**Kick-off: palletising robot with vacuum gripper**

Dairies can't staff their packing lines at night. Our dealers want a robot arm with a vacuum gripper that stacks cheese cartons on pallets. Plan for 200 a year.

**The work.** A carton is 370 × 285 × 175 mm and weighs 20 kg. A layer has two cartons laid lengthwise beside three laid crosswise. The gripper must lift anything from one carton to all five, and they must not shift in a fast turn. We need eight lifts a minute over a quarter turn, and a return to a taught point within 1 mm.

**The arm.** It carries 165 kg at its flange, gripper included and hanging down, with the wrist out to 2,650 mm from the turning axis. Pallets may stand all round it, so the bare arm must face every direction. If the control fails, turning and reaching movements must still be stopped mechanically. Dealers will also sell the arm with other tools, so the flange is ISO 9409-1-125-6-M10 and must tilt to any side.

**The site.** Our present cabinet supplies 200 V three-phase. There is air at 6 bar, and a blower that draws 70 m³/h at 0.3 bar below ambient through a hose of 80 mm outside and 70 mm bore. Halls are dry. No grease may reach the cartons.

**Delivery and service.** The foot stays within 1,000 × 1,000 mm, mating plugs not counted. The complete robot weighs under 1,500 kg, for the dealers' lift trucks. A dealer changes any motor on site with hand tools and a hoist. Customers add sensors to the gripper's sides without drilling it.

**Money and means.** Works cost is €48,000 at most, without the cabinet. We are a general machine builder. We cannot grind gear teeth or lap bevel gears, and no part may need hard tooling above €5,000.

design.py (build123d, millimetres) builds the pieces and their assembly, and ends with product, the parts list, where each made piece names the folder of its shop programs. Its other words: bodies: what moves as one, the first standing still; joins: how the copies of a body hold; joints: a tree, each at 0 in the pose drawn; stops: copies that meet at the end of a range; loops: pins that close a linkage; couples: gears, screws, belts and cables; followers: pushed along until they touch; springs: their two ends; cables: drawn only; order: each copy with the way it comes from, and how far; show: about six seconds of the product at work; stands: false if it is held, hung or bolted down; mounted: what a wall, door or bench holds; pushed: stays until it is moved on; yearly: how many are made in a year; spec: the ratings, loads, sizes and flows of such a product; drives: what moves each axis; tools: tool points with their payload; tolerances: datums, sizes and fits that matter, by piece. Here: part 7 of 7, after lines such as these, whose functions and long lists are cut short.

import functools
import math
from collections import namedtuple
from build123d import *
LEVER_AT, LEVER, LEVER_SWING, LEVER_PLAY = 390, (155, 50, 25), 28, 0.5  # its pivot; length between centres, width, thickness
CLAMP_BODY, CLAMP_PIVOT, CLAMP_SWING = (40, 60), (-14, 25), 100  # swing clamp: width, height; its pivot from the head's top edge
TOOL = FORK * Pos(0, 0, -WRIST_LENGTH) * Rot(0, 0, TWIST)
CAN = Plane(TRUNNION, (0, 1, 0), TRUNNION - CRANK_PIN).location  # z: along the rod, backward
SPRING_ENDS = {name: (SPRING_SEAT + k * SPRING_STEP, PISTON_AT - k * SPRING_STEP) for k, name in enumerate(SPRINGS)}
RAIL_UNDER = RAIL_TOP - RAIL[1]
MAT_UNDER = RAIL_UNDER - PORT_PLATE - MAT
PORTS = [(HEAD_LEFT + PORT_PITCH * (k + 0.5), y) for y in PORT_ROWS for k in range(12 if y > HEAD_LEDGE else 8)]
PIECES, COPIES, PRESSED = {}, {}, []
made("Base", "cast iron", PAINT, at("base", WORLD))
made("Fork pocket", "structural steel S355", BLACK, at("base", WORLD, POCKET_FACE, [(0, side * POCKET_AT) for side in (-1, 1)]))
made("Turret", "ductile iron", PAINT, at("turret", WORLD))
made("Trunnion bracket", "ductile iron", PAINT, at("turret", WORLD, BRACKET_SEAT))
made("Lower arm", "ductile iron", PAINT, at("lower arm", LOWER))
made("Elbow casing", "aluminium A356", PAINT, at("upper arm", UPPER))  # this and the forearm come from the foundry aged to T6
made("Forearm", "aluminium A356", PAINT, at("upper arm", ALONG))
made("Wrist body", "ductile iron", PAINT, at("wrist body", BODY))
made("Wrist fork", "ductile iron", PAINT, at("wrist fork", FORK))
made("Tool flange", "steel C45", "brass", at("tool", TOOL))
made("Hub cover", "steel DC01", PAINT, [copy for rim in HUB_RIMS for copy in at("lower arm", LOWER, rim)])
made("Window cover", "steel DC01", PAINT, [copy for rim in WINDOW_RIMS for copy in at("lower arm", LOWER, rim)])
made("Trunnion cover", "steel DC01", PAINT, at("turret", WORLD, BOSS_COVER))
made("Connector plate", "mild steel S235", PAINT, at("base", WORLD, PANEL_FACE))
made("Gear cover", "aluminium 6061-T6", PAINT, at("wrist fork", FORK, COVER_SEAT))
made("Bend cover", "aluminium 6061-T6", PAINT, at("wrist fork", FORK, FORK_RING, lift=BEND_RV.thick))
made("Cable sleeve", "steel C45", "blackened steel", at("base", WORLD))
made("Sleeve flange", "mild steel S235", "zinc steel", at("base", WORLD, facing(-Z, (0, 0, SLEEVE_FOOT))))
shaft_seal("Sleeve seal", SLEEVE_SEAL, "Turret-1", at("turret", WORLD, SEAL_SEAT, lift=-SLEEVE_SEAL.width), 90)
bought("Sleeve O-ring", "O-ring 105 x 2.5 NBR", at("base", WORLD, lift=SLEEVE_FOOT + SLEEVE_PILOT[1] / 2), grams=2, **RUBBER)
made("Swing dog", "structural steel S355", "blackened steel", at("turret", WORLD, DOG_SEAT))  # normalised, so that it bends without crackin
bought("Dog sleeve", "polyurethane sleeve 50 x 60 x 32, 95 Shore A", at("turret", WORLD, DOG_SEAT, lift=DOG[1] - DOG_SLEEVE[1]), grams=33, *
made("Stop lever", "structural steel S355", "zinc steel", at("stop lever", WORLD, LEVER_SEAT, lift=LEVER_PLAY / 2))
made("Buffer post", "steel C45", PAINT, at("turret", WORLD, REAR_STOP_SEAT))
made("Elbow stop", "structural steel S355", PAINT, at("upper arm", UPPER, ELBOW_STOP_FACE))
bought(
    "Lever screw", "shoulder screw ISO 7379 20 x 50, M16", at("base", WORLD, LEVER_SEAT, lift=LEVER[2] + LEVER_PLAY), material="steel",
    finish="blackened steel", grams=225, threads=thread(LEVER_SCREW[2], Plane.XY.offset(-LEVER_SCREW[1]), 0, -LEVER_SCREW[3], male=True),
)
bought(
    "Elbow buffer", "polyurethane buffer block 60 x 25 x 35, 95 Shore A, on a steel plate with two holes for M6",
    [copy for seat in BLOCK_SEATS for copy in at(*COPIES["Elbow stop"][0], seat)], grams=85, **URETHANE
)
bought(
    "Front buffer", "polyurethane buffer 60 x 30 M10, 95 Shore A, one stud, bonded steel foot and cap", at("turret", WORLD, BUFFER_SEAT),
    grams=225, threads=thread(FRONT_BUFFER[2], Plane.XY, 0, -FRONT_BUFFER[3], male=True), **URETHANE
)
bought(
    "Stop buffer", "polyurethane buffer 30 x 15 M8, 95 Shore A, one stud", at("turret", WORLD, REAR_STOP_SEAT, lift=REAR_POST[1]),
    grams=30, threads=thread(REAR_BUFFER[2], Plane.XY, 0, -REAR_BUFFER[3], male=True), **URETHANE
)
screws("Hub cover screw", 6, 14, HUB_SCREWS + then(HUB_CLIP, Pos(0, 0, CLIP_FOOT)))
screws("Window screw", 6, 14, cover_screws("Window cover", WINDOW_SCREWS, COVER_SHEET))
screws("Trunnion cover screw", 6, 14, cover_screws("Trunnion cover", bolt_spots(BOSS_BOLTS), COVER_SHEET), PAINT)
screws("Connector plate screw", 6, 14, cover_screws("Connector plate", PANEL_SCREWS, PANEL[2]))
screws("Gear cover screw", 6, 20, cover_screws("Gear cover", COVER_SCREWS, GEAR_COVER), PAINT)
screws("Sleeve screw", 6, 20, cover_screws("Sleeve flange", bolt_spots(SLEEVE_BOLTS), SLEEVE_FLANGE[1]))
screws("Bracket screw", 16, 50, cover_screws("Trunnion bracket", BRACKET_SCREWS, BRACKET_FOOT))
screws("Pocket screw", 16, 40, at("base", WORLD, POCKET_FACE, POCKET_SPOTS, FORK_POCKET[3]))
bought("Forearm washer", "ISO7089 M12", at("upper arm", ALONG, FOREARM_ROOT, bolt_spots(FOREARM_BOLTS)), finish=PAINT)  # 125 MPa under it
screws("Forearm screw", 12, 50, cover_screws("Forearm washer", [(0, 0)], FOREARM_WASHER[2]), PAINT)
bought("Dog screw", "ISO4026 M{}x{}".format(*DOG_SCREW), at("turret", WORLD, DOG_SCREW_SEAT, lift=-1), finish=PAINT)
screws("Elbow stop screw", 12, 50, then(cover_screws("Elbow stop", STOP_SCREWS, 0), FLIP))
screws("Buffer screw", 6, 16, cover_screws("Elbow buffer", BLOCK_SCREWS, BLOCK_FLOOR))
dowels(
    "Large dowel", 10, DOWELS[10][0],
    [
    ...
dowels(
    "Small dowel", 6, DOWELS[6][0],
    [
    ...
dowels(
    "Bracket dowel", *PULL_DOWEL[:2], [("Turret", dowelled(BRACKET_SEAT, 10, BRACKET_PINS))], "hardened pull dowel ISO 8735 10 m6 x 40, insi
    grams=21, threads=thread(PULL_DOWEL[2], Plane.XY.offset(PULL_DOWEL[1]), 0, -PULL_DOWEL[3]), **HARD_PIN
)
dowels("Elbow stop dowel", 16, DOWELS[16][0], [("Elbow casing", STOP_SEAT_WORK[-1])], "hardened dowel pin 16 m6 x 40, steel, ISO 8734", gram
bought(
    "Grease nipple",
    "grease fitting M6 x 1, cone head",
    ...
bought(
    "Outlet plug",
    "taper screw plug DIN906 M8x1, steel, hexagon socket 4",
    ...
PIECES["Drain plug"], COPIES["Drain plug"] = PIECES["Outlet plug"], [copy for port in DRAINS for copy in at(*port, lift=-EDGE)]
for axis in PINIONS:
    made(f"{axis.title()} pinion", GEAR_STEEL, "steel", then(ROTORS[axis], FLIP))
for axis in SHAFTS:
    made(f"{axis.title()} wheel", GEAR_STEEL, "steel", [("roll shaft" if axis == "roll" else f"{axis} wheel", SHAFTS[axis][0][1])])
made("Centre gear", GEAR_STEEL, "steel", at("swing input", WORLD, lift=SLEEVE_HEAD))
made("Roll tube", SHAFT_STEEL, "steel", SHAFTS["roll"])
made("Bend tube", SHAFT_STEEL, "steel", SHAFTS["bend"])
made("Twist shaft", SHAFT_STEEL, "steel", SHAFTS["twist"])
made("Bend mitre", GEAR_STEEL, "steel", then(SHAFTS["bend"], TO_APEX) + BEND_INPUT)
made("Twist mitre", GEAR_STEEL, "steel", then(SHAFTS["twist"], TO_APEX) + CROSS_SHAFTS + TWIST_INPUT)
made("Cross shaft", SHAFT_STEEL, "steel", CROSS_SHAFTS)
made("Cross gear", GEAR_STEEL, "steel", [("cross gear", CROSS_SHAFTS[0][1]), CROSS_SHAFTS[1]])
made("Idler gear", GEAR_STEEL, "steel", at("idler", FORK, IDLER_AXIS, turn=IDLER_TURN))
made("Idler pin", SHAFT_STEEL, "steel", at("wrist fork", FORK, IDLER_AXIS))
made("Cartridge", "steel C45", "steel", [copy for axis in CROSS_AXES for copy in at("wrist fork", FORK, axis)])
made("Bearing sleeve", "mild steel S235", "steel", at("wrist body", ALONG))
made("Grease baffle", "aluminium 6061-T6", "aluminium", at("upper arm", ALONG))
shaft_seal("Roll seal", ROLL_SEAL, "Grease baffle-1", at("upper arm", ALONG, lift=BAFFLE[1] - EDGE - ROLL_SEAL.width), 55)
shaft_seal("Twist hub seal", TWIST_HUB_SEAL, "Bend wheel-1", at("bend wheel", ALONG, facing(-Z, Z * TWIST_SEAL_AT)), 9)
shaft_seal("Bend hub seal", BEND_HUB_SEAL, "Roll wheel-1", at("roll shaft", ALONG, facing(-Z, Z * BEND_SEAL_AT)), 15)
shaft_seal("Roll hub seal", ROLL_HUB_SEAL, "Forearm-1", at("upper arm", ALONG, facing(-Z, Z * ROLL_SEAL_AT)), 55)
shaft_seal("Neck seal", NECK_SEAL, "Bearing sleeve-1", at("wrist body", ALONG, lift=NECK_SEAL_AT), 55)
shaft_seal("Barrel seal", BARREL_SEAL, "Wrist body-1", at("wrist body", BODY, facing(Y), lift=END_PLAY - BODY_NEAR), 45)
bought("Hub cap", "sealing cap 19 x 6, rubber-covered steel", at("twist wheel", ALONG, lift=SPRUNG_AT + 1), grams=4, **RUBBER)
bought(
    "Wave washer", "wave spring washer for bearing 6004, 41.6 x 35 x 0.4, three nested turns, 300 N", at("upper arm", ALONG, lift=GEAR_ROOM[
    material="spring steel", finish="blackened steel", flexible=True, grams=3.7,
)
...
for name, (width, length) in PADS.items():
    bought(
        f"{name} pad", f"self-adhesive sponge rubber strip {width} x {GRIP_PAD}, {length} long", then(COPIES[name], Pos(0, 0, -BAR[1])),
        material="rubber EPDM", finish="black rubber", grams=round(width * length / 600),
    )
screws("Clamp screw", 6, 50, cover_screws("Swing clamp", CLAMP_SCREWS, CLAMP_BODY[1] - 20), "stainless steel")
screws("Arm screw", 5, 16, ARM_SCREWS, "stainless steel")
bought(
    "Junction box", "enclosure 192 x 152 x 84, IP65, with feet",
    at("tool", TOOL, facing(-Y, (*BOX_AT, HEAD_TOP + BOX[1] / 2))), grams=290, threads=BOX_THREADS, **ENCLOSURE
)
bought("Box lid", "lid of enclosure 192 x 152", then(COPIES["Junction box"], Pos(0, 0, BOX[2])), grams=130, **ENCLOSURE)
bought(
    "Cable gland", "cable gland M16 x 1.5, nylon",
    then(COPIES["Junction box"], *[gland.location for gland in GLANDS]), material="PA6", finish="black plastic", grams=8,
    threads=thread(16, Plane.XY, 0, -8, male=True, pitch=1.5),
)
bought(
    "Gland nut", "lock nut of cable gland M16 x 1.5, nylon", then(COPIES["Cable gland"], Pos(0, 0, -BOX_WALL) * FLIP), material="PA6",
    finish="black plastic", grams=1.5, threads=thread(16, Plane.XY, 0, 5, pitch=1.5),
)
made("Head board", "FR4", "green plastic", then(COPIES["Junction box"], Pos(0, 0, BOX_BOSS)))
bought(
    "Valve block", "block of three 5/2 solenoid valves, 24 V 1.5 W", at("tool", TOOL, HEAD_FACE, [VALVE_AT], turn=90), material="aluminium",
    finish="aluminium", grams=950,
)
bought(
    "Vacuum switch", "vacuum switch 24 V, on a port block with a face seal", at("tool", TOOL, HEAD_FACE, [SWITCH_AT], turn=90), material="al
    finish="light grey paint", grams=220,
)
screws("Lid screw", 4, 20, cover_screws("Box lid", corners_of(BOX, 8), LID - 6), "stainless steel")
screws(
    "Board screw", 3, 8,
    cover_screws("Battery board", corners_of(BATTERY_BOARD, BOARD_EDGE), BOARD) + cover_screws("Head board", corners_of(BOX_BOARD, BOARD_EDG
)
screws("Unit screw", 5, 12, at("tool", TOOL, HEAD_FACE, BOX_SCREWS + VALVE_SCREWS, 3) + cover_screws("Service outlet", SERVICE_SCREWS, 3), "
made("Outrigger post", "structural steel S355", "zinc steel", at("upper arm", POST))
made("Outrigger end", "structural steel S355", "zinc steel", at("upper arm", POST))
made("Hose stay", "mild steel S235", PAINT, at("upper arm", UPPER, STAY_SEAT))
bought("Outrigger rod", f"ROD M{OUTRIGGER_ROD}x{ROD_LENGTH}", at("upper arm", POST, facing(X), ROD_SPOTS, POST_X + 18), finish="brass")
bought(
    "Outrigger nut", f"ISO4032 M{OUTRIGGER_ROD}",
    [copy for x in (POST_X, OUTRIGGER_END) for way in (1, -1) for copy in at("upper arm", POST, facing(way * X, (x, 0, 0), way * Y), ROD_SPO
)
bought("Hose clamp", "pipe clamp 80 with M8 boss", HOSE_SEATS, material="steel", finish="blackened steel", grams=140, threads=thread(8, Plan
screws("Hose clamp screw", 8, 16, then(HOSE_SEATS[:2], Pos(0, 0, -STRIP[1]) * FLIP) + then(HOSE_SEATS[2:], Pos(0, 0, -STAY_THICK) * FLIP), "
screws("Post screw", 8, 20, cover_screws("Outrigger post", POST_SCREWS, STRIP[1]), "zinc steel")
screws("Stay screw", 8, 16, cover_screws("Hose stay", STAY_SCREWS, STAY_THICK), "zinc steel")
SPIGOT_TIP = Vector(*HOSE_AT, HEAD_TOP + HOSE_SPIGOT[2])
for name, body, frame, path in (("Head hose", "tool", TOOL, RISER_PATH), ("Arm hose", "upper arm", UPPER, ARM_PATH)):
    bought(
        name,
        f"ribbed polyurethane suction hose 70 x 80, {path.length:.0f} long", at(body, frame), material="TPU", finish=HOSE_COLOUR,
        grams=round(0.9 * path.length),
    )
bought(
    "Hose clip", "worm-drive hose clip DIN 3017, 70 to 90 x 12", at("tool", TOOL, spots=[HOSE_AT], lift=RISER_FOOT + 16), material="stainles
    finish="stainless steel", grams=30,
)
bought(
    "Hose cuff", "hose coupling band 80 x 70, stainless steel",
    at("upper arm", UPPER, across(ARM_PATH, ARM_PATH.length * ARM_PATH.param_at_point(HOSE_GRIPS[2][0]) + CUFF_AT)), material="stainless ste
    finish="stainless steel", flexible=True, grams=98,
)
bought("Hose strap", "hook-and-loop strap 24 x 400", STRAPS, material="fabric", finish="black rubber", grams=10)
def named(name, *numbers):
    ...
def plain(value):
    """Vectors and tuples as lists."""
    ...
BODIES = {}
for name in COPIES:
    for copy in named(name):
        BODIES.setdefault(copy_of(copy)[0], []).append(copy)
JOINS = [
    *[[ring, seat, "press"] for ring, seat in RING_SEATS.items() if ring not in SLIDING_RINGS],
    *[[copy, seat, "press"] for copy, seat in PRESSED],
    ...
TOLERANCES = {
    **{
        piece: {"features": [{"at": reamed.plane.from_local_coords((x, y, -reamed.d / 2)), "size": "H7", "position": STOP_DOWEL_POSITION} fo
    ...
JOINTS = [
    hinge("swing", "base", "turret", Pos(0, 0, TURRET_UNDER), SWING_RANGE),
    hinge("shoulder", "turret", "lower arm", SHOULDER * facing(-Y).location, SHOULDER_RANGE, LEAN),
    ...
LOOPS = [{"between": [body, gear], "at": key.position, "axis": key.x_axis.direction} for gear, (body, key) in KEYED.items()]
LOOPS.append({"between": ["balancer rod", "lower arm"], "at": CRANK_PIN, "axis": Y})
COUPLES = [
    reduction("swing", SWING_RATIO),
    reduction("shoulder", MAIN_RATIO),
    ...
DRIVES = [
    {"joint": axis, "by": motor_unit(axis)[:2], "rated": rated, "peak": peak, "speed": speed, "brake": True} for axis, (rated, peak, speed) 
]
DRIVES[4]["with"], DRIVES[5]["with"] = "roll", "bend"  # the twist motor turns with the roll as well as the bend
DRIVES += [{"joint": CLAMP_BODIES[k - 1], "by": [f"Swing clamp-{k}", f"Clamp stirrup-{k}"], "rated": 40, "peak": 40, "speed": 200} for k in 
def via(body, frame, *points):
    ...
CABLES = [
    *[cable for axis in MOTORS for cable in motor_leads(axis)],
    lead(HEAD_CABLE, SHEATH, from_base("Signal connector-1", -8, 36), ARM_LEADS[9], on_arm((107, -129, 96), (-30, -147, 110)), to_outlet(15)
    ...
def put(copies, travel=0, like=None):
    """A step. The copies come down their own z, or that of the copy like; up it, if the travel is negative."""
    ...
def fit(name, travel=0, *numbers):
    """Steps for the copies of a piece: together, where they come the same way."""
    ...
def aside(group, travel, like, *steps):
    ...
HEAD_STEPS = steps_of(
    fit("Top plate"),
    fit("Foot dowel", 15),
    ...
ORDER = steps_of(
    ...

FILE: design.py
    *[
        fit(name, 20)
        for name in (
            "Service outlet", "Head cable plug", "Lead clip", "Trunk grommet", "Main power plug", "Wrist power plug", "Encoder plug", "Hub cover",
            "Window cover", "Window screw", "Trunnion cover", "Trunnion cover screw",
        )
    ],
    fit("Trunk clip", 10, 3, 4, 5),
    fit("Clip screw", 15, 3, 4, 5),
    fit("Hub cover screw", 20),
    aside(
        "connector plate",
        60,
        "Connector plate-1",
        fit("Connector plate"),
        *[fit(name, 25) for name in ("Base connector", "Signal connector", "Connector screw", "Standoff", "Standoff screw")],
        aside("battery board", 25, "Battery board-1", fit("Battery board"), *[fit(f"Battery {part}", 10) for part in ("socket", "diode")]),
        *[fit(name, 25) for name in ("Battery pack", "Battery screw")],
        fit("Board screw", 10, 1, 2, 3, 4),
        *[fit(f"Earth {name}", 25, k) for name, k in (("washer", 2), ("lug", 2), ("screw", 1), ("washer", 1), ("lug", 1), ("nut", 1))],
    ),
    fit("Connector plate screw", 20),
    *[fit(f"Earth {name}", 25, k) for name, k in (("washer", 3), ("lug", 3), ("lug", 4), ("screw", 2))],
    aside("adapter", -30, "Adapter flange-1", fit("Adapter flange"), fit("Adapter tube", -20), fit("Adapter foot", -20)),
    fit("Adapter screw", 35),
    aside("head", -60, "Top plate-1", HEAD_STEPS),
    fit("Foot washer", 10),
    fit("Foot screw", 45),
    aside(
        "junction box", 20, "Top plate-1", fit("Junction box"), fit("Head board", 70), fit("Board screw", 70, 5, 6, 7, 8), fit("Cable gland", 15),
        fit("Gland nut", 10), fit("Box lid", 20), fit("Lid screw", 30),
    ),
    *[fit(name, 20) for name in ("Valve block", "Vacuum switch", "Hose stay")],
    *[put([screw], 20) for screw in named("Unit screw")],
    aside(
        "outrigger",
        40,
        "Outrigger post-1",
        fit("Outrigger rod"),
        fit("Outrigger nut", -40, 3, 4, 5, 6),
        aside("post", 30, "Outrigger rod-1", fit("Outrigger post"), fit("Hose clamp", 20, 1), fit("Hose clamp screw", 20, 1)),
        aside("end", -30, "Outrigger rod-1", fit("Outrigger end"), fit("Hose clamp", 20, 2), fit("Hose clamp screw", 20, 2)),
        fit("Outrigger nut", 20, 1, 2, 7, 8),
    ),
    fit("Post screw", 22),
    fit("Stay screw", 20),
    fit("Hose clamp", 20, 3),
    fit("Hose clamp screw", 20, 3),
    [{"put": named("Arm hose"), "in_place": "threaded"}, {"put": named("Hose cuff"), "in_place": "opened"}],
    aside("head hose", 55, "Head hose-1", fit("Head hose"), fit("Hose clip", -25)),
    [{"put": named("Hose strap"), "in_place": "wound"}],
    [{"put": [carton], "from": -TOOL.x_axis.direction, "travel": 800} for carton in named("Carton")],
)


# ---------------------------------------------------------------- one palletising cycle
def reach(swing, shoulder, elbow, twist, seconds, roll=0):
    """The bend keeps the head level."""
    return {"move": {"swing": swing, "shoulder": shoulder, "elbow": elbow, "roll": roll, "bend": shoulder - elbow, "twist": twist}, "seconds": seconds}


SHOW = [
    reach(0, -12, -4, 0, 0.7),
    reach(90, 5, 10, 26, 1.3, roll=15),
    reach(90, 35, 10, 26, 1),
    {"move": {"front clamp": CLAMP_SWING, "back clamp": CLAMP_SWING}, "seconds": 0.6},
    {"move": {"front clamp": 0, "back clamp": 0}, "seconds": 0.6},
    reach(90, 5, 10, 26, 0.8),
    reach(0, 0, 0, 0, 1.3),
]

product = plain(
    {
        "name": "Six-axis palletising robot with vacuum head",
        "yearly": 200,
        "pieces": PIECES,
        "bodies": BODIES,
        "joins": JOINS,
        "tolerances": TOLERANCES,
        "joints": JOINTS,
        "stops": [{"joint": "stop lever", "at": side * LEVER_SWING, "between": ["Stop lever-1", "Base-1"]} for side in (1, -1)],
        "followers": [{"joint": "stop lever", "between": ["Stop lever-1", "Dog sleeve-1"], "pushed": True}],
        "loops": LOOPS,
        "couples": COUPLES,
        "springs": [
            {"copy": f"{name}-1", "from": via("balancer", CAN, (0, 0, start))[0], "to": via("balancer rod", CAN, (0, 0, end))[0]}
            for name, (start, end) in SPRING_ENDS.items()
        ],
        "drives": DRIVES,
        "tools": [{"on": "Sealing mat-1", "at": (TOOL * Pos(0, 0, MAT_UNDER)).position, "payload_kg": 101}],  # 165 at the flange, less the head's 64
        # Supply rails; all but the battery come from the controller's cabinet, whose stop circuit opens the drives' contactors and drops the brakes:
        #   200 V three-phase from six amplifiers, two motors on each of three base connectors (six 120 A contacts), a lead of its own to each motor:
        #     swing and shoulder 42 A (110 peak, 10 mm2) and elbow 33 A (85 peak, 6 mm2) to 120 A plugs; roll, bend and twist 17 A (42 peak, 2.5 mm2) to 46 A plugs
        #   earth, base connectors: 10 mm2 to the plate's stud and on to the base's screw, and a core in each motor's power lead
        #   24 V 6 A from the brake supply, four of each base connector's 16 A contacts: a pair in each motor's power lead
        #   5 V 1.5 A from the servo board, signal connector: each encoder's lead, with its serial pair
        #   3.6 V 1 mA from the battery pack, through a socket and a diode on the battery board to the signal connector: a pair in each encoder's lead
        #   24 V 1 A from the I/O board, signal connector, service outlet and head cable to the head board: three clamp valves, vacuum switch, clamp switches
        #   air at 6 bar: signal connector's air module, service outlet, blue tube, valve block, two tubes to each clamp
        #   vacuum: the blower, its filter and the vent valve that lets the cartons go stand off the robot, at the hose's end
        "cables": CABLES,
        "order": ORDER,
        "show": SHOW,
        "stands": False,
        "mounted": ["Base-1"],
        "spec": {
            "grams": 1270000,  # the arm's 1200 kg, and an estimated 70 for head and hose
            "volts": 200,
            "mates": [["Tool flange-1", "PCD 125"]],
            # the chamber is 0.3 bar under the room's pressure, not over it
            "flows": [{"of": "air", "bar": 0.3, "in": (TOOL * Pos(*PORTS[-1], RAIL_UNDER - 1)).position, "out": (TOOL * Pos(SPIGOT_TIP)).position, "bore": 1}],
        },
    }
)
